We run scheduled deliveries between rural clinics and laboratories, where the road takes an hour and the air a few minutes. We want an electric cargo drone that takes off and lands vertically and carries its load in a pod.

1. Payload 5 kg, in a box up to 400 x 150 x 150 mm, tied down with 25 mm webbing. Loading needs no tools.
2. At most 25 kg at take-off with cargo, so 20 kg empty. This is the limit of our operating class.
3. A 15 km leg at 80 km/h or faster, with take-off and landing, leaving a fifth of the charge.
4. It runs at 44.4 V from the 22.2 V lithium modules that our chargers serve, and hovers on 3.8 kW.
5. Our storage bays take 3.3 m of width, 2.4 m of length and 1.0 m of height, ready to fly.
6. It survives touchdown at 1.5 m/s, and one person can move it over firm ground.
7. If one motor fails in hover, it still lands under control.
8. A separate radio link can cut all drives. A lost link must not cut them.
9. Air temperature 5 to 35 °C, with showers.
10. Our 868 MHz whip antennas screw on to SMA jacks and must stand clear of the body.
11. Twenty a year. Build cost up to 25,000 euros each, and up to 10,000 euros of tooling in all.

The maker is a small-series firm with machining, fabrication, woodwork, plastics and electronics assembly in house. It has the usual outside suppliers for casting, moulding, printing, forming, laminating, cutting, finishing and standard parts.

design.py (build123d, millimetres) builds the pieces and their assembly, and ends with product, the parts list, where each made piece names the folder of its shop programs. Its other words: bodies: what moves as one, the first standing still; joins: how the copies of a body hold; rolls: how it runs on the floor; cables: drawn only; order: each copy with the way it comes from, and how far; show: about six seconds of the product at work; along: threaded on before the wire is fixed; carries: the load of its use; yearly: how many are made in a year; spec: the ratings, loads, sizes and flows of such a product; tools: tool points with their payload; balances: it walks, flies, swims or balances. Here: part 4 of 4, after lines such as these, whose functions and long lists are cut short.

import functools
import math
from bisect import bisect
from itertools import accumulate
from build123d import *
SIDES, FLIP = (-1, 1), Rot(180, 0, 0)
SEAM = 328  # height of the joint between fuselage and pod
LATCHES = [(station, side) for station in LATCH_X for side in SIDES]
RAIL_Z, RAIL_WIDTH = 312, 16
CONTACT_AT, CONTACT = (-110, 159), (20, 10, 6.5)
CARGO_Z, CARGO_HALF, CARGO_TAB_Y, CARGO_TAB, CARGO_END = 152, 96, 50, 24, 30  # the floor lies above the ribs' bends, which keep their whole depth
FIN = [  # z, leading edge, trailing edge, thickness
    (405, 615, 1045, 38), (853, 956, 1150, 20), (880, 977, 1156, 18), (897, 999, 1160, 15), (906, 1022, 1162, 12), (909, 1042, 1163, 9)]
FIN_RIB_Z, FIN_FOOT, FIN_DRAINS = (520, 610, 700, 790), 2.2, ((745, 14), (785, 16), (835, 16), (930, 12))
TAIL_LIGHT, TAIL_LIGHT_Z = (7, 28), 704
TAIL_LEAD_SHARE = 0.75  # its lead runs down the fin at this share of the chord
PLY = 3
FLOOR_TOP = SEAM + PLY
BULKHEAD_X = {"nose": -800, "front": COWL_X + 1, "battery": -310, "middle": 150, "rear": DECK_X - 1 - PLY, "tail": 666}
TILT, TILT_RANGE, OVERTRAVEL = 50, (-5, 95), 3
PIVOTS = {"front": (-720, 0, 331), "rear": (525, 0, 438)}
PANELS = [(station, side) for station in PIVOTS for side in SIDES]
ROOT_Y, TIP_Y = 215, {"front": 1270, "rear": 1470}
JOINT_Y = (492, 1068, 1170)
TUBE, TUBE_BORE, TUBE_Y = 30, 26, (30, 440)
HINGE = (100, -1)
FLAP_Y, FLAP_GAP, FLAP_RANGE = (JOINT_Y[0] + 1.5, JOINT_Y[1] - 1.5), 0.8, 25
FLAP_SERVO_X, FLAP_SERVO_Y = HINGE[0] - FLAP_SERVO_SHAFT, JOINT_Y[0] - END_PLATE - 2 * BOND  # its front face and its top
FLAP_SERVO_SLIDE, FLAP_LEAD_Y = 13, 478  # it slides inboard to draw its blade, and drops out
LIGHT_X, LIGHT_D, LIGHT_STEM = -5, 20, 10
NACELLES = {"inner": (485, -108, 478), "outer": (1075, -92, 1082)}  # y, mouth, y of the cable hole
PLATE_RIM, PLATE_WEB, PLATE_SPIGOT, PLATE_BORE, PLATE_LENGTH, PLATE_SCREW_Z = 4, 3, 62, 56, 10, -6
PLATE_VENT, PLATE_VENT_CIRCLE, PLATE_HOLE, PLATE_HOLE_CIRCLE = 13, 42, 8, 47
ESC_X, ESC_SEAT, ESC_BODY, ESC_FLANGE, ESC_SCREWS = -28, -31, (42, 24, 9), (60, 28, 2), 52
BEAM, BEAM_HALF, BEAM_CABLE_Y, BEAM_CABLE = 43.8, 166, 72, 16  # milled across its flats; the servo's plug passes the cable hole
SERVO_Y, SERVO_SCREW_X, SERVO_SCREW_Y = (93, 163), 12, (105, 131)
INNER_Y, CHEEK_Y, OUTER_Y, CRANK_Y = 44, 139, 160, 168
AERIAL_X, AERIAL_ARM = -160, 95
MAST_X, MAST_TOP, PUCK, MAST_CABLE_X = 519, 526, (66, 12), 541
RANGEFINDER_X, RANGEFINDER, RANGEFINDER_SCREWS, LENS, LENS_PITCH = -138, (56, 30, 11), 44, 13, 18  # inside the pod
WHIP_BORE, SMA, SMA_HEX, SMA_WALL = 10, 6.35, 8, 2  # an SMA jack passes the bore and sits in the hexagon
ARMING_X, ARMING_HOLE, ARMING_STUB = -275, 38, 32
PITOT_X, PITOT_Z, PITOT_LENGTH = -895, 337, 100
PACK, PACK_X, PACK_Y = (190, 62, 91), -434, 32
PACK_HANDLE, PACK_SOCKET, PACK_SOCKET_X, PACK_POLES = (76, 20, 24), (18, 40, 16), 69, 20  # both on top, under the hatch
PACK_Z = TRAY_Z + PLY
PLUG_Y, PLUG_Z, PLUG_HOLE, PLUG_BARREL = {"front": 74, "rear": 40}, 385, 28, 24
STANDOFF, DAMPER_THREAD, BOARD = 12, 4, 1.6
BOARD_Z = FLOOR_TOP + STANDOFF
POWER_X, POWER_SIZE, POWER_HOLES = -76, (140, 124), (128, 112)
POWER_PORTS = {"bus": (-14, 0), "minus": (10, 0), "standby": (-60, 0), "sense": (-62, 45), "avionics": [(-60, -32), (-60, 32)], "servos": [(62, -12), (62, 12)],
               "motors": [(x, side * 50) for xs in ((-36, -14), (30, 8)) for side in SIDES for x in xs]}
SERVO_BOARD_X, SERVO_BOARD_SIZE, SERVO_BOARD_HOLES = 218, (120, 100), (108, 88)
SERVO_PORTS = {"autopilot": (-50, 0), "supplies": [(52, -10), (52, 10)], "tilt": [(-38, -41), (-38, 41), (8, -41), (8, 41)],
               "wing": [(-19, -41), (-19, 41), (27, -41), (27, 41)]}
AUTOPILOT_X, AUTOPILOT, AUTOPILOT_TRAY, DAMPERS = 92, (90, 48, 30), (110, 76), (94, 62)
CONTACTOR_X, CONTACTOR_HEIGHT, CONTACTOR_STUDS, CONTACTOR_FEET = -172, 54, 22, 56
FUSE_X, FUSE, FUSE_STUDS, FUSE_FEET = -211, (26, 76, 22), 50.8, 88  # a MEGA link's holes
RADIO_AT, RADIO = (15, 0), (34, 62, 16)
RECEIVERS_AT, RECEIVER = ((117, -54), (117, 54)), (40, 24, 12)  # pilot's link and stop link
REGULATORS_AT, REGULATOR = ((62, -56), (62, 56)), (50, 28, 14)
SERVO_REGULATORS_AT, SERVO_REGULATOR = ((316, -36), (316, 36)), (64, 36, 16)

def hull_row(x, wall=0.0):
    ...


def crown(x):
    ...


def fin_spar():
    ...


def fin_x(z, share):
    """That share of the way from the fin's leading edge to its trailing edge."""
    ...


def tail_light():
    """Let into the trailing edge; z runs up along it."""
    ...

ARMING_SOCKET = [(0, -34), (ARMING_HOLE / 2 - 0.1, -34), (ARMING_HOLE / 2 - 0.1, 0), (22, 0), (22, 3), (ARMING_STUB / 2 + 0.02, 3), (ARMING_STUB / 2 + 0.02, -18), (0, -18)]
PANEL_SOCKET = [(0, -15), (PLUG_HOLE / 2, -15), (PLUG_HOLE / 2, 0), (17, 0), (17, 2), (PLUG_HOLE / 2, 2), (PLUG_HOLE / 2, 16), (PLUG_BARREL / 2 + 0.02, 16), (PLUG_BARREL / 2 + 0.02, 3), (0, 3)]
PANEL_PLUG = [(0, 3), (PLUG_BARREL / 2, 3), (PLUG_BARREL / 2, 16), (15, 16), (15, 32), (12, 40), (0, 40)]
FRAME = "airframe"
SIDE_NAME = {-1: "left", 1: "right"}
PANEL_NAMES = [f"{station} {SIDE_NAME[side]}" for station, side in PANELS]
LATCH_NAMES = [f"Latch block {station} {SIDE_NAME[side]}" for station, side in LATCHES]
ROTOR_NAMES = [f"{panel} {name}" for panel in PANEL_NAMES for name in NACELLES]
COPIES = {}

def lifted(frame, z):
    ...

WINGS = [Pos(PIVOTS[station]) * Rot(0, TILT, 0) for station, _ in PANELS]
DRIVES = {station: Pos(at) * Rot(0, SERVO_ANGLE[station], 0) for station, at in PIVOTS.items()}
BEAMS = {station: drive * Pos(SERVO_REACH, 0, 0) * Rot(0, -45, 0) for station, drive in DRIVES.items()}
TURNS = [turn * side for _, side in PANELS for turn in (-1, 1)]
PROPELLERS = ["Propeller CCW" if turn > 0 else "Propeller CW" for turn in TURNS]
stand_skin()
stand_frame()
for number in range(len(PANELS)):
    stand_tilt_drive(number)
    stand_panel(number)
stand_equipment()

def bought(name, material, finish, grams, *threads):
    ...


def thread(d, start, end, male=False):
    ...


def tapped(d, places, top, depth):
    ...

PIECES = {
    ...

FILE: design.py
    "Whip antenna": bought("whip antenna 868 MHz, SMA", "TPU", "black plastic", 12, thread(SMA, (0, 0, 0), (0, 0, 6))),
    "Whip jack": bought("SMA bulkhead jack, 1/4-36", "brass", "brass", 3, thread(SMA, (0, 0, 0), (0, 0, SMA_WALL + 5), True)),
    "V aerial": bought("V dipole antenna 2.4 GHz with base", "ABS", "black plastic", 8),
    "Satellite antenna": bought("satellite navigation antenna and receiver 5 V", "ASA", "black plastic", 40),
    "Rangefinder": bought("laser rangefinder 5 V", "ABS", "black plastic", 22, *tapped(3, [Pos(side * RANGEFINDER_SCREWS / 2, 0) for side in SIDES], 0, -8)),
}


def every(*pieces):
    return [f"{piece}-{k + 1}" for piece in pieces for k in range(len(COPIES[piece]))]


def share(piece, k, parts=4):
    """The copies that belong to the k-th of so many panels, rotors, wheels or stations."""
    count = len(COPIES[piece]) // parts
    return every(piece)[k * count:(k + 1) * count]


def one(piece, k=0):
    return f"{piece}-{k + 1}"


def place_of(copy):
    piece, _, number = copy.rpartition("-")
    return COPIES[piece][int(number) - 1][1]


def xyz(vector):
    return [round(v, 4) for v in vector]


def way(frame, local=(0, 0, 1)):
    return xyz((frame * Pos(local)).position - frame.position)


def panel_pieces(k):
    """A panel's four lengths from the root out, its flaperon and its light."""
    hand = SIDE_NAME[PANELS[k][1]]
    return [*(one(f"Wing {piece} {hand}", k // 2) for piece in ("root", "middle", "outer")), one(f"Wing tip {PANEL_NAMES[k]}"),
            one(f"Flaperon {hand}", k // 2), one(f"Navigation light {hand}", k // 2)]


def propeller(r):
    return one(PROPELLERS[r], PROPELLERS[:r].count(PROPELLERS[r]))


BULKHEADS = [one(f"{name.capitalize()} bulkhead") for name in BULKHEAD_X]
LATCH_BLOCKS = every(*LATCH_NAMES)
BODIES = {FRAME: []}
for copy_name in every(*COPIES):
    BODIES.setdefault(COPIES[copy_name.rpartition("-")[0]][int(copy_name.rpartition("-")[2]) - 1][0], []).append(copy_name)


# Every screw that runs in metal goes in with medium threadlocker
# The housing screws clamp a thin tube: they are tightened to 0.8 N m and no more
def joins():
    pairs = lambda kind, firsts, seconds: [[a, b, kind] for a in firsts for b in seconds]
    out = [*pairs("glue", every("Web"), [*every("Floor", "Nose floor", "Battery tray", "Front beam", "Rear beam"), *BULKHEADS]),
           *pairs("glue", BULKHEADS[1:], ["Floor-1"]), *pairs("glue", BULKHEADS[1:5], every("Longeron", "Shell")), [BULKHEADS[0], "Nose floor-1", "glue"],
           *pairs("glue", every("Gear channel", "Telemetry radio", "Receiver", "Servo regulator", "Avionics regulator"), ["Floor-1"]),
           *pairs("glue", every("Front cheek"), ["Front beam-1"]), *pairs("glue", every("Rear cheek"), ["Rear beam-1"]),
           *([clip, one("Web", k % 2), "glue"] for k, clip in enumerate(every("Loom clip"))),
           *([cleat, "Nose floor-1" if k < 2 else "Floor-1", "glue"] for k, cleat in enumerate(every("Cleat"))),
           *([insert, cleat, "press"] for insert, cleat in zip(every("Cleat insert"), every("Cleat"))),
           *([receptacle, latch, "glue"] for receptacle, latch in zip(every("Latch receptacle"), LATCH_BLOCKS)),
           *([insert, one("Battery hatch frame" if k < 4 else "Avionics hatch frame"), "press"] for k, insert in enumerate(every("Hatch insert"))),
           *([nut, one("Gear channel", k // 4), "press"] for k, nut in enumerate(every("Clinch nut"))),
           *pairs("glue", every("Battery hatch frame", "Avionics hatch frame", "Whip base", "Arming socket"), ["Shell-1"]), ["V aerial-1", "Avionics hatch-1", "glue"],
           *([one(f"{name} hatch seal"), one(f"{name} hatch frame"), "glue"] for name in ("Battery", "Avionics")),
           *pairs("glue", LATCH_BLOCKS + every("Pod rib", "Pod rail"), ["Pod-1"]), *pairs("glue", every("Pod rib"), every("Cargo floor", "Pod rail")),
           ["Pod contact-1", "Pod rail-2", "glue"], ["Floor contact-1", "Floor-1", "glue"],
           *pairs("glue", every("Fairing front left", "Fairing front right"), ["Nose cowl-1"]),
           *pairs("glue", every("Fairing rear left", "Fairing rear right", "Tail cone", "Mast", "Fin"), ["Rear deck-1"]),
           *pairs("glue", every("Fin", "Tail cone"), ["Fin spar-1"]), ["Satellite antenna-1", "Mast-1", "glue"], ["Tail light-1", "Fin-1", "glue"],
           ["Autopilot-1", "Autopilot tray-1", "glue"], ["Airspeed probe-1", "Nose floor-1", "glue"],
           *pairs("tie", every("Battery strap"), every("Battery")), *pairs("glue", every("Battery strap"), ["Battery tray-1"]), ["Arming plug-1", "Arming socket-1", "press"]]
    for k, (station, _) in enumerate(PANELS):
        root, middle, outer, tip, flaperon, light = panel_pieces(k)
        beam = one(f"{station.capitalize()} beam")
        out += [*pairs("clamp", share("Bearing housing", k), [beam]), [one("Panel socket", k), one(f"{station.capitalize()} bulkhead"), "glue"],
                *([ring_, housing, "press"] for ring_, housing in zip(share("Tilt bearing outer", k), share("Bearing housing", k))),
                *pairs("glue", [root, one("Outer sleeve", k), one("Inner sleeve", k), one("Sensor ring", k), one("Tube bush", k), one("Root pin", k)], [one("Pivot tube", k)]),
                [one("Crank", k), one("Outer sleeve", k), "clamp"], [one("Crank pin", k), one("Crank", k), "press"], [one("Horn pin", k), one("Horn", k), "press"],
                [one("Collar", k), one("Inner sleeve", k), "clamp"],
                [one("V-ring", k), one("Outer sleeve", k), "press"], [one("Panel plug", k), one("Panel socket", k), "press"],
                *pairs("glue", [root], [one("Main spar", k), one("Rear spar", k)]), [root, middle, "glue"], [middle, outer, "glue"], [outer, tip, "glue"],
                *pairs("glue", [one("Inner nacelle", k)], [root, middle]), *pairs("glue", [one("Outer nacelle", k)], [middle, outer]),
                [one("Flaperon pin", k), outer, "glue"], [light, tip, "glue"],
                *pairs("press", [*share("Wheel bearing outer", k), one("Tyre", k)], [one("Hub", k)])]
    return out


def mechanism():
    joints, loops, drives = [], [], []
    span = [0, 1, 0]
    tilt_range = [angle - TILT for angle in TILT_RANGE]
    for k, ((_, side), name) in enumerate(zip(PANELS, PANEL_NAMES)):
        panel, horn, pushrod = f"{name} panel", f"{name} horn", f"{name} pushrod"
        hinge = lambda joint, on, moves, copy, axis=span, **more: {"name": joint, "type": "hinge", "on": on, "moves": moves, "at": xyz(place_of(copy).position), "axis": axis, **more}
        joints += [hinge(f"{name} tilt", FRAME, panel, one("Outer sleeve", k), range=tilt_range), hinge(horn, FRAME, horn, one("Horn", k)),
                   hinge(pushrod, horn, pushrod, share("Rod end ball", k)[1]),
                   hinge(f"{name} flaperon", panel, f"{name} flaperon", one("Flaperon servo", k), range=[-FLAP_RANGE, FLAP_RANGE]),
                   hinge(f"{name} wheel", FRAME, f"{name} wheel", one("Hub", k))]
        loops.append({"between": [pushrod, panel], "at": xyz(place_of(share("Rod end ball", k)[0]).position), "axis": span})
        # the servo turns the horn, and the parallelogram passes that on at 1:1; hard stops stand OVERTRAVEL beyond the range
        drives += [{"joint": f"{name} tilt", "by": [one("Tilt servo", k), one("Tilt servo output", k)], "rated": 10, "peak": 18, "speed": 60, "brake": False},
                   {"joint": f"{name} flaperon", "by": [one("Flaperon servo", k), one("Flaperon servo output", k)], "rated": 0.4, "peak": 1.0, "speed": 400, "brake": False}]
        for r in (2 * k, 2 * k + 1):
            rotor = f"{ROTOR_NAMES[r]} rotor"
            joints.append(hinge(rotor, panel, rotor, one("Motor bell", r), way(place_of(one("Motor bell", r)))))
            drives.append({"joint": rotor, "by": [one("Motor stator", r), one("Motor bell", r)], "rated": 0.9, "peak": 1.5, "speed": 7000 * 6, "brake": False})
    return {"joints": joints, "loops": loops, "drives": drives}


def cable(d, finish, *corners):
    """A cable through corners, rounded to four diameters where there is room. A corner is a point of the airframe, or (body, point)."""
    corners = [(c[0], Vector(c[1])) if isinstance(c[0] if isinstance(c, tuple) else None, str) else (FRAME, Vector(c)) for c in corners]
    runs = [b[1] - a[1] for a, b in zip(corners, corners[1:])]
    halves = [0, *(math.tan(math.radians(a.get_angle(b)) / 2) for a, b in zip(runs, runs[1:])), 0]
    room = [0.96 * run.length / max(halves[k] + halves[k + 1], 1e-6) for k, run in enumerate(runs)]
    through = [[corners[0][0], xyz(corners[0][1]), xyz(runs[0].normalized())]]
    for k, (body, point) in enumerate(corners[1:-1], 1):
        before, after = runs[k - 1].normalized(), runs[k].normalized()
        reach = min(max(4 * d, 10), room[k - 1], room[k]) * halves[k]
        ends = [(point - before * reach, before), (point + after * reach, after)] if reach > 0.3 else [(point, (before + after).normalized())]
        through += [[body, xyz(p), xyz(heading)] for p, heading in ends]
    return {"d": d, "finish": finish, "through": [*through, [corners[-1][0], xyz(corners[-1][1]), xyz(runs[-1].normalized())]]}


def arch(d, finish, start, z, end, *via):
    """Up from one socket, along at height z, and down into another."""
    return cable(d, finish, start, *((*p[:2], z) for p in (start, *via, end)), end)


def alongside(corners, offset):
    """The corners of a lead that keeps its place in a loom; offset is square to the loom's first run."""
    corners, offset = [Vector(c) for c in corners], Vector(offset)
    out = [corners[0] + offset]
    for a, b, c in zip(corners, corners[1:], corners[2:]):
        before = (b - a).normalized()
        mitre = (before + (c - b).normalized()).normalized()
        out.append(b + offset - before * (offset.dot(mitre) / before.dot(mitre)))
        offset -= mitre * (2 * offset.dot(mitre))
    return [*out, corners[-1] + offset]


RED, DARK, SIGNAL, SERVO_LEAD, COAX = "red rubber", "black rubber", "#d8d8d8 rubber", "#d07a1a rubber", "#7a5230 rubber"
MAIN_LEAD, FEED_LEAD, PHASE_LEAD, RAIL_LEAD = 9, 3.5, 3, 4.2  # single silicone cores of 16, 2.5, 1.5 and 4 mm2
POLES, XT60_PITCH, CORE_PITCH = ((-1, DARK), (1, RED)), 7.2, 3.8
LOOM_X, LOOM_LANE, LOOM_Y = -7, 10, 74  # in the pivot tube, in the slack loop, and along the webs
power_port = lambda at, dx=0: (POWER_X + at[0] + dx, at[1], BOARD_Z + BOARD)
servo_port = lambda at, dy=0: (SERVO_BOARD_X + at[0], at[1] + dy, BOARD_Z + BOARD)
pilot_port = lambda k, side: (AUTOPILOT_X - 35 + 10 * k, side * 12, BOARD_Z + PLY + AUTOPILOT[2])
top_of = lambda at, size, dx=0, dy=0: (at[0] + dx, at[1] + dy, FLOOR_TOP + size[2])


def wing_cables(k):
    """From a panel's plug to its controllers, motors, servo and light."""
    (station, side), panel = PANELS[k], f"{PANEL_NAMES[k]} panel"
    plug = lifted(place_of(one("Panel socket", k)), PANEL_PLUG[-1][1]).position
    on_wing = lambda x, y, z: (panel, (WINGS[k] * Pos(x, side * y, z)).position)
    mouth, lane = on_wing(LOOM_X, INNER_Y + 20, 0)[1], side * LOOM_LANE
    swerve = [(plug.X - 90, lane, PLUG_Z), (plug.X - 16, plug.Y, PLUG_Z)] if station == "front" else [(plug.X + 12, plug.Y, PLUG_Z)]
    loop = [mouth, (mouth.X, lane, mouth.Z), (mouth.X, lane, PLUG_Z), *swerve, plug]

    def lead(d, finish, dx, z, *ends):
        """Round the slack loop, along the pivot tube and on through the wing."""
        return cable(d, finish, *alongside(loop, way(WINGS[k], (dx, 0, z)))[::-1], on_wing(LOOM_X + dx, TUBE_Y[1] - 20, z), *(on_wing(*end) for end in ends))

    out, socket_z, front_x, vent_z = [], ESC_SEAT + ESC_BODY[2], ESC_X - ESC_BODY[0] / 2, -PLATE_VENT_CIRCLE / 2
    for (y, mouth_x, hole_y), level in zip(NACELLES.values(), SIDES):
        drop = lambda dx, z, dy: (dx, z, (LOOM_X + dx, hole_y + dy, z), (LOOM_X + dx - 4, hole_y + dy, socket_z))
        out += [*(lead(FEED_LEAD, finish, *drop(pole * CORE_PITCH / 2, level * CORE_PITCH / 2, -level)) for pole, finish in POLES), lead(1.6, SIGNAL, *drop(0.6, level * 5.2, level * 3.5))]
        phases = [[(front_x, y + 6 * s, -24.6), (-62, y + 6 * s, -24.6), (mouth_x + 14, y + 1.8 * s, vent_z - 1), (mouth_x - PLATE_RIM, y + 1.8 * s, vent_z - 1)] for s in SIDES]
        phases.append([(front_x + 9, y, socket_z), (front_x + 5, y, socket_z + 4), (mouth_x - PLATE_RIM, y, vent_z + 2.2)])
        out += [cable(PHASE_LEAD, DARK, *(on_wing(*p) for p in phase)) for phase in phases]
    return [*out, lead(1.6, SIGNAL, -2.2, 5, (LOOM_X - 2.2, JOINT_Y[1] + 40, 5), (LIGHT_X, TIP_Y[station] - 5, 0)),
            lead(2, SERVO_LEAD, 6, -2, (LOOM_X + 6, 446, -2), (8, FLAP_LEAD_Y, -12.6), (47, FLAP_LEAD_Y, -12.6), (78, FLAP_LEAD_Y, HINGE[1]), (FLAP_SERVO_X, FLAP_LEAD_Y, HINGE[1]))]


def panel_cables(k):
    """From the boards to a panel's socket, tilt servo and angle sensor."""
    station, side = PANELS[k]
    front, back = station == "front", lifted(place_of(one("Panel socket", k)), PANEL_SOCKET[0][1]).position
    lane = lambda y, z, *xs: [(x, side * y, z) for x in xs]
    out, toward = [], -1 if front else 1
    for port, level in zip(POWER_PORTS["motors"][2 * k:2 * k + 2], SIDES):
        for pole, finish in POLES:
            start, dy, z = power_port(port, pole * XT60_PITCH / 2), -toward * pole * CORE_PITCH / 2, PLUG_Z + level * CORE_PITCH / 2
            run = lane(LOOM_Y + dy, z, back.X) if front else [*lane(LOOM_Y + dy, z, 345 + dy / 2), *lane(PLUG_Y[station] + dy, z, 395 + dy / 2, back.X)]
            out.append(cable(FEED_LEAD, finish, start, (*start[:2], z), *lane(LOOM_Y + dy, z, start[0] + toward * 30), *run))
    signal, tilt = servo_port(SERVO_PORTS["wing"][k]), servo_port(SERVO_PORTS["tilt"][k])
    out.append(cable(4, SIGNAL, signal, (*signal[:2], 392), *(lane(83, 392, 166, back.X) if front else [(back.X, signal[1], 392)])))
    in_beam = lambda y, z: (BEAMS[station] * Pos(0, side * y, z)).position
    tilt_run = [*lane(83, 416, 160, -590), in_beam(BEAM_CABLE_Y, 110)] if front else lane(BEAM_CABLE_Y, 416, 300, in_beam(0, 0).X)
    out.append(cable(5, SERVO_LEAD, tilt, (*tilt[:2], 416), *tilt_run, in_beam(BEAM_CABLE_Y, 0), in_beam(SERVO_Y[0], 0)))
    sensor = [(DRIVES[station] * Pos(x, side * y, 0)).position for x, y in ((33, 59), (45, 59), (45, 79))]
    port, level = pilot_port(3 if front else 5, side), 423 if front else 411
    out.append(cable(2, SIGNAL, *sensor, *lane(79, level, sensor[-1].X if front else 450, port[0]), (*port[:2], level), port))
    return out


def power_cables():
    socket_end, stud, pole_z = crown(ARMING_X) + ARMING_SOCKET[0][1], FLOOR_TOP + CONTACTOR_HEIGHT, PACK_Z + PACK[2] + PACK_SOCKET[2] / 2
    pole_x, inner, outer = PACK_X + PACK_SOCKET_X + PACK_SOCKET[0] / 2, PACK_Y - PACK_POLES / 2, PACK_Y + PACK_POLES / 2
    fuse_out, fuse_in = (top_of((FUSE_X, 0), FUSE, 0, side * FUSE_STUDS / 2) for side in SIDES)
    live, switched = (CONTACTOR_X + side * CONTACTOR_STUDS / 2 for side in SIDES)
    minus, standby = power_port(POWER_PORTS["minus"]), power_port(POWER_PORTS["standby"])
    out = [cable(MAIN_LEAD, RED, (pole_x, inner, pole_z), (FUSE_X, inner, pole_z), fuse_in),
           arch(MAIN_LEAD, RED, fuse_out, 400, (ARMING_X, -8, socket_end)),
           arch(MAIN_LEAD, RED, (ARMING_X, 8, socket_end), 425, (live, 0, stud)),
           arch(MAIN_LEAD, RED, (switched, 0, stud), 420, power_port(POWER_PORTS["bus"])),
           cable(MAIN_LEAD, DARK, (pole_x, -inner, pole_z), (-150, -inner, pole_z), (*minus[:2], pole_z), minus),
           cable(MAIN_LEAD, DARK, (pole_x, outer, pole_z), (pole_x + 32, outer, pole_z), (pole_x + 32, 0, pole_z - 32), (pole_x + 32, -outer, pole_z), (pole_x, -outer, pole_z)),
           cable(FEED_LEAD, RED, (live, -6, stud - 4), (live, -30, stud - 4), (standby[0] - 14, -30, stud - 4), (*standby[:2], stud - 4), standby)]
    for side, avionics, small, servos, large, rail in zip(SIDES, POWER_PORTS["avionics"], REGULATORS_AT, POWER_PORTS["servos"], SERVO_REGULATORS_AT, SERVO_PORTS["supplies"]):
        out += [arch(3, RED, power_port(avionics), 374, top_of(small, REGULATOR, -16), (-30, side * 38)),
                arch(3, RED, top_of(small, REGULATOR, 15), 388, pilot_port(2, side)),
                arch(6, RED, power_port(servos), 372, top_of(large, SERVO_REGULATOR, 20), (24, side * 33), (290, side * 33)),
                *(arch(RAIL_LEAD, finish, top_of(large, SERVO_REGULATOR, -14, pole * XT60_PITCH / 2 - side * 12), 366, servo_port(rail, pole * XT60_PITCH / 2)) for pole, finish in POLES)]
    return out


def signal_cables():
    pad, pin, riser, lid = RAIL_Z + PLY + CONTACT[2] / 2, SEAM - CONTACT[2] / 2, -150, FLOOR_TOP + CONTACTOR_HEIGHT - 8
    sky, tail, pitot, ground = pilot_port(7, 1), pilot_port(4, -1), pilot_port(1, -1), pilot_port(4, 1)
    finder, drain = hull_row(RANGEFINDER_X)[2] + 7, FIN_DRAINS[-1][0]
    down_fin = [(fin_x(z, TAIL_LEAD_SHARE), 0, z + dz) for z in FIN_RIB_Z[2::-1] for dz in (9, -9)]
    out = [arch(2, SIGNAL, power_port(POWER_PORTS["sense"]), 398, pilot_port(0, 1)),
           arch(2, SIGNAL, top_of(RADIO_AT, RADIO, 9), 390, pilot_port(0, -1)),
           *(arch(4, SIGNAL, top_of(receiver, RECEIVER, -3), 394, pilot_port(6, side)) for side, receiver in zip(SIDES, RECEIVERS_AT)),
           arch(3, SERVO_LEAD, top_of(RECEIVERS_AT[1], RECEIVER, -14), 403, (CONTACTOR_X - 4, 16, lid), (-140, 54)),
           arch(3, SIGNAL, (CONTACTOR_X + 4, 16, lid), 408, pilot_port(1, 1)),
           arch(5, SIGNAL, pilot_port(7, -1), 400, servo_port(SERVO_PORTS["autopilot"])),
           cable(2, DARK, (MAST_CABLE_X, 0, MAST_TOP), (MAST_CABLE_X, 0, 518), (MAST_CABLE_X + 9, 0, 503), (MAST_CABLE_X, 0, 492), (MAST_CABLE_X, 0, 449), (400, 0, 449), (200, 12, 440), (*sky[:2], 440), sky),
           cable(1.6, SIGNAL, *((tail_light() * Pos(-x, 0, 0)).position for x in (TAIL_LIGHT[0] / 2, 70)), *down_fin, (drain, 0, 465), (drain, 0, 420), (880, -36, 380), (820, -36, 394),
                 (680, 0, 432), (480, 0, 432), (400, -12, 438), (*tail[:2], 438), tail),
           cable(2, SIGNAL, (PITOT_X, 0, FLOOR_TOP + 14), (PITOT_X, 0, 360), (-780, 0, 360), (-760, 0, 395), (-640, -76, 429), (pitot[0], -76, 429), (*pitot[:2], 429), pitot),
           cable(4, SIGNAL, (RANGEFINDER_X, RANGEFINDER[1] / 2, finder), (RANGEFINDER_X, 60, finder), (RANGEFINDER_X, 104, 138), (RANGEFINDER_X, 140, 190), (CONTACT_AT[0], 136, 250),
                 (CONTACT_AT[0], 136, pad), (CONTACT_AT[0], CONTACT_AT[1] - CONTACT[1] / 2, pad)),
           cable(4, SIGNAL, (CONTACT_AT[0] - CONTACT[0] / 2, CONTACT_AT[1], pin), (riser, CONTACT_AT[1], pin), (riser, 112, pin), (riser, 112, 447), (riser, 60, 447), (*ground[:2], 436), ground),
           arch(2, COAX, (AERIAL_X, 0, crown(AERIAL_X) - 6), 472, top_of(RECEIVERS_AT[0], RECEIVER, 12))]
    for jack, socket in zip(every("Whip jack"), (top_of(RADIO_AT, RADIO, -8, -12), top_of(RECEIVERS_AT[1], RECEIVER, 12))):
        top, bend = (lifted(place_of(jack), z).position for z in (-12, -80))
        out.append(cable(2.5, COAX, top, bend, (*socket[:2], bend.Z), socket))
    return out


UP, DOWN, FORE, AFT = [0, 0, 1], [0, 0, -1], [-1, 0, 0], [1, 0, 0]
put = lambda copies, source=None, travel=30: {"put": [copies] if isinstance(copies, str) else copies, **({"from": source, "travel": travel} if source else {})}
group = lambda name, steps, source, travel: [{"group": name, "steps": steps}, put(f"@{name}", source, travel)]


def fit(copies, travel=25, local=(0, 0, 1)):
    """Each copy comes in along its own axis; those that come the same way share a step."""
    ways = {}
    for copy in [copies] if isinstance(copies, str) else copies:
        ways.setdefault(tuple(round(v, 3) + 0 for v in way(place_of(copy), local)), []).append(copy)
    return [put(some, way(place_of(some[0]), local), travel) for some in ways.values()]


def housing_steps(j):
    return [put(one("Bearing housing", j)), *(dict(step, put=[one("Tilt bearing outer", j), one("Tilt bearing inner", j)]) for step in fit(one("Tilt bearing outer", j), 12))]

def frame_steps():
    steps = [put("Web-1")]
    for s, station in enumerate(PIVOTS):
        beam = [put(one(f"{station.capitalize()} beam"))]
        for k in (2 * s, 2 * s + 1):
            inner = [*housing_steps(2 * k), *fit(share("Stop", k), 12), *fit(share("Stop screw", k)), *fit(one("Angle sensor", k), 12), *fit(share("Sensor screw", k))]
            beam += [*group(f"{PANEL_NAMES[k]} inner bearing", inner, [0, PANELS[k][1], 0], 150), *fit(one("Housing lock screw", 2 * k), 10), *fit(one("Housing screw", 2 * k))]
        steps += group(f"{station} beam", beam, [0, 1, 0], 300)
    steps += [put("Battery tray-1", [0, 1, 0], 220), put("Web-2", [0, 1, 0], 90)]
    for k in range(2):
        steps += group(f"gear channel {k + 1}", [put(one("Gear channel", k)), put(share("Clinch nut", k, 2), UP)], DOWN, 110)
    steps += [put("Floor-1", DOWN, 90), put("Nose floor-1", FORE, 80), put(BULKHEADS, UP, 160), put(every("Longeron"), FORE, 1400)]
    for k, (station, side) in enumerate(PANELS):
        out = [0, side, 0]
        steps += [put([one("Tilt servo", k), one("Tilt servo output", k)], out, 100), *fit(share("Servo screw", k)), *fit(one("Grommet", k), 10),
                  put(one(f"{station.capitalize()} cheek", k % 2), out, 60),
                  *group(f"{PANEL_NAMES[k]} outer bearing", housing_steps(2 * k + 1), out, 50), *fit(one("Housing lock screw", 2 * k + 1), 10), *fit(one("Housing screw", 2 * k + 1)),
                  *fit(one("Panel socket", k), 20)]
    for k in range(len(COPIES["Cleat"])):
        steps += [{"group": f"cleat {k + 1}", "steps": [put(one("Cleat", k)), *fit(one("Cleat insert", k), 10)]},
                  {"put": [f"@cleat {k + 1}"], "path": [[0, 0, PLY + 1], way(place_of(one("Cleat", k)), (0, 40, 0))]}]
    return steps + [put(every("Latch strap"), DOWN, 60), *fit(every("Strap bolt")), put(every("Strap nut")[:2], UP, 90),
                    *({"put": [nut], "path": [[0, 0, 12], [0, side * 50, 0]]} for nut, (_, side) in zip(every("Strap nut")[2:], LATCHES[2:])),
                    put(every("Pod pin"), DOWN), put(every("Pod pin nut"), UP, 12),
                    put("Floor contact-1", DOWN), *fit(every("Loom clip"), 8, (0, 1, 0))]


def gear_steps():
    steps = [put(every("Leg"), DOWN, 80), *fit(every("Leg bolt"))]
    for k, (_, side) in enumerate(PANELS):
        out, inward = [0, side, 0], [0, -side, 0]
        bearings = [[a, b] for a, b in zip(share("Wheel bearing outer", k), share("Wheel bearing inner", k))]
        spacers = share("Axle spacer", k)
        wheel = [put(one("Hub", k)), put(bearings[0], inward), put(spacers[1], out), put(bearings[1], out), put(one("Tyre", k), out, 40), put(one("Axle", k), out, 50), put(spacers[0], inward)]
        steps += [*group(f"{PANEL_NAMES[k]} wheel", wheel, out, 50), *fit(one("Axle nut", k))]
    return steps


def equipment_steps():
    shell = [put("Shell-1")]
    for name, inserts in (("Battery", every("Hatch insert")[:4]), ("Avionics", every("Hatch insert")[4:])):
        shell += group(f"{name.lower()} hatch frame", [put(one(f"{name} hatch frame")), put(inserts, UP), put(one(f"{name} hatch seal"), UP, 60)], DOWN, 200)
    for k in range(2):
        shell += group(f"whip {k + 1}", [put(one("Whip base", k)), *fit(one("Whip jack", k), 70, (0, 0, -1)), *fit(one("Whip antenna", k))], UP, 40)
    shell.append(put("Arming socket-1", UP, 50))
    return [put(every("Standoff", "Damper", "Contactor", "Main fuse", "Telemetry radio", "Receiver", "Servo regulator", "Avionics regulator", "Airspeed probe"), UP, 180), *fit(every("Post screw", "Damper screw")),
            *fit(every("Foot bolt")), *fit(every("Foot nut")), put(every("Power board", "Servo board", "Autopilot tray"), UP, 170), *fit(every("Board screw", "Tray screw")),
            put("Autopilot-1", UP, 170), *group("shell", shell, UP, 220), *fit(every("Shell screw")[4:12])]


def panel_steps(k):
    side, name = PANELS[k][1], PANEL_NAMES[k]
    out, inward, under = [0, side, 0], [0, -side, 0], way(WINGS[k], (0, 0, -1))
    root, middle, outer, tip, flaperon, light = panel_pieces(k)
    steps = [put(root), put([one("Main spar", k), one("Rear spar", k)], out, 300), *group(f"{name} pivot tube", [put(one("Pivot tube", k)), *fit(one("Root pin", k), 10)], inward, 240),
             put(one("Inner nacelle", k), out, 830), put(middle, out, 790), put(flaperon, way(WINGS[k], (1, 0, 0)), 25), put(one("Flaperon pin", k), out, 580),
             put(one("Outer nacelle", k), out, 230), put(outer, out, 200), put(tip, out, 100), put(light, out, 15),
             {"put": [one("Flaperon servo", k), one("Flaperon servo output", k)], "path": [[v * (FLAP_SERVO_SLIDE - 0.5) for v in inward], [30 * v for v in under]]},
             put(one(f"Servo cover {SIDE_NAME[side]}", k // 2), under, 20), *fit(share("Cover screw", k)), *fit(one("Blade screw", k)),
             *fit(share("Nacelle screw", k)), *fit(share("Motor controller", k), 20, (0, 0, -1)), *fit(share("Controller screw", k))]
    for r in (2 * k, 2 * k + 1):
        motor = [put([one("Motor stator", r), one("Motor bell", r)]), *fit(one("Motor plate", r), 20, (0, 0, -1)), *fit(share("Motor screw", r, 8))]
        steps += group(f"{ROTOR_NAMES[r]} motor", motor, way(place_of(one("Motor plate", r))), 30)
    steps += [*fit(share("Plate screw", k)), put(one("Outer sleeve", k), inward, 160), put(one("Crank", k), inward, 160), *fit(one("Crank pin", k), 12), *fit(one("Crank screw", k)),
              put(one("V-ring", k), inward, 150), put(one("Sensor ring", k), inward, 50), put(one("Inner sleeve", k), inward, 40), put(one("Tube bush", k), inward, 15)]
    link = way(place_of(share("Rod end", k)[0]), (1, 0, 0))
    pushrod = [put(one("Pushrod", k))]
    for j, source in enumerate(([-v for v in link], link)):
        pushrod += [put(share("Rod nut", k)[j], source), put([share("Rod end", k)[j], share("Rod end ball", k)[j]], source)]
    return [*group(f"{name} panel", steps, out, 200), put(one("Collar", k), inward, 18), *fit(one("Collar lock screw", k), 12), *fit(one("Collar screw", k)),
            *group(f"{name} horn", [put(one("Horn", k)), put(one("Horn pin", k), inward, 10)], out, 14), *fit(share("Horn screw", k), 14),
            put(share("Rod end washer", k), out, 10), *group(f"{name} pushrod", pushrod, out, 14), *fit(share("Rod end screw", k), 18), *fit(one("Panel plug", k), 15)]


def closing_steps():
    fairings = lambda station: [put(one(f"Fairing {station} {SIDE_NAME[side]}"), [0, side, 0], 160) for side in SIDES]
    rake = way(fin_spar())
    tail = [put("Rear deck-1"), *fairings("rear"), put("Tail cone-1", AFT), put("Fin spar-1", rake, 140), put("Fin-1", rake, 450), *fit("Tail light-1", 10, (1, 0, 0)),
            put("Mast-1", UP), put("Satellite antenna-1", UP)]
    pod = [put("Pod-1"), put("Rangefinder-1", UP, 220), put("Rangefinder guard-1", DOWN), *fit(every("Rangefinder screw"), 20),
           put(every("Pod rib"), UP, 220), put("Cargo floor-1", UP, 200), put(every("Pod rail"), UP), put("Pod contact-1", UP)]
    for k in range(len(LATCHES)):
        pod += group(f"latch block {k + 1}", [put(LATCH_BLOCKS[k]), *fit(one("Latch receptacle", k), 10)], UP, 70)
    steps = [*group("nose", [put("Nose cowl-1"), *fairings("front")], UP, 260), *group("tail", tail, UP, 300), *fit(every("Shell screw")[:4] + every("Shell screw")[12:]),
             put(every("Battery"), UP, 170), {"put": every("Battery strap"), "in_place": "threaded"}, put("Battery hatch-1", UP, 60),
             *group("avionics hatch", [put("Avionics hatch-1"), put("V aerial-1", UP)], UP, 60), *fit(every("Hatch screw")), *group("pod", pod, DOWN, 340), *fit(every("Latch stud"))]
    for pieces in (every("Spinner plate"), [propeller(r) for r in range(8)], *(every(piece) for piece in ("Propeller washer", "Propeller screw", "Spinner")), every("Spinner screw")):
        steps += fit(pieces, 65)
    return steps + [put("Arming plug-1", UP)]


def flight(tilt, turns, seconds, flap=0, bank=0):
    move = {f"{name} rotor": 360 * turns * turn for name, turn in zip(ROTOR_NAMES, TURNS)}
    for (_, side), name in zip(PANELS, PANEL_NAMES):
        move |= {f"{name} tilt": tilt - TILT + side * bank, f"{name} flaperon": side * flap}
    return {"move": move, "seconds": seconds}


# Electrics
# The 9 mm mains, the motors' 3.5 mm feeds and 3 mm phases, the 3.5 mm standby lead and the 4.2 mm servo supplies are drawn core by core;
#   every other cable is one sheath round all its cores, and the small plugs and lugs at the ends are left out
# 44.4 V bus, 85 A in hover and 225 A peak: two 6S modules in series > 250 A fuse > 250 A arming plug, the master switch > 250 A contactor > power board, with a 30 A fuse and an XT60 for each motor
#   > panel socket and plug > pivot tube > 40 A controller > three phases to the motor (15 A in hover, 27 A peak). The motors run without sensors and brake electrically.
# 8 V, 21 A at the servos' rated torque and 38.5 A peak: bus > a 15 A fuse for each of two regulators (25 A, 50 A surge, either enough through its ideal diode) > 40 A fuses on the servo board
#   > a fused lead to each tilt servo (8 A peak), and each wing's signal loom > flaperon servo (1.5 A) and navigation light.
# 44.4 V standby, from the arming plug ahead of the contactor, and from the bus through a diode > a 3 A fuse for each of two 5 V 5 A regulators > the autopilot's two supply inputs
#   > telemetry radio, both receivers, satellite antenna, airspeed probe, four angle sensors, tail light, and the rangefinder through the pod's contacts, each on its own lead.
# Signals: autopilot > servo board > tilt servo leads and wing looms (two controllers and a flaperon each); power board > autopilot (battery volts); contactor > autopilot (amps and state).
# Aerials: left whip > telemetry radio; right whip > stop receiver; V aerial > pilot's receiver.
# Stop: a coded stop command on the stop receiver's own link opens the contactor, and so cuts all sixteen drives; a start command closes it. It latches and feeds itself from the battery,
#   so a lost link, receiver or 5 V rail leaves it closed, and the autopilot flies home. Pulling the arming plug switches everything off, and the contactor always wakes open.
product = {
    "name": "Tandem tilt-wing cargo drone",
    "yearly": 20,
    "pieces": PIECES,
    "bodies": BODIES,
    "joins": joins(),
    **mechanism(),
    "rolls": {"along": FORE, "wheels": [[f"{name} wheel", one("Tyre", k)] for k, name in enumerate(PANEL_NAMES)]},
    "balances": True,  # it flies; on the ground it stands on its four wheels
    "tools": [{"on": "Cargo floor-1", "at": [(PIVOTS["front"][0] + PIVOTS["rear"][0]) / 2, 0, CARGO_Z + 60], "payload_kg": 5}],
    "carries": [{"on": ["Cargo floor-1"], "newtons": 50}],
    "cables": [*power_cables(), *signal_cables(), *(lead for k in range(4) for lead in panel_cables(k) + wing_cables(k))],
    "order": [*frame_steps(), *gear_steps(), *equipment_steps(), *(step for k in range(4) for step in panel_steps(k)), *closing_steps()],
    "show": [flight(90, 2, 1.2), flight(87, 4, 0.8, bank=8), flight(0, 9, 2), flight(0, 11, 0.6, flap=FLAP_RANGE), flight(0, 13, 0.6, flap=-FLAP_RANGE), flight(TILT, 16, 1.4)],
    "spec": {"grams": 20000,
             "volts": 44.4, "watts": 3800, "size": [None, 2 * TIP_Y["rear"] + 26, FIN[-1][0]],
             # full thrust and rated tilt torque on one panel; the other three carry the same
             "loads": [*({"on": plate, "newtons": 60, "way": way(place_of(plate))} for plate in share("Motor plate", 2)), {"joint": f"{PANEL_NAMES[2]} tilt", "newton_metres": 10}]},
}
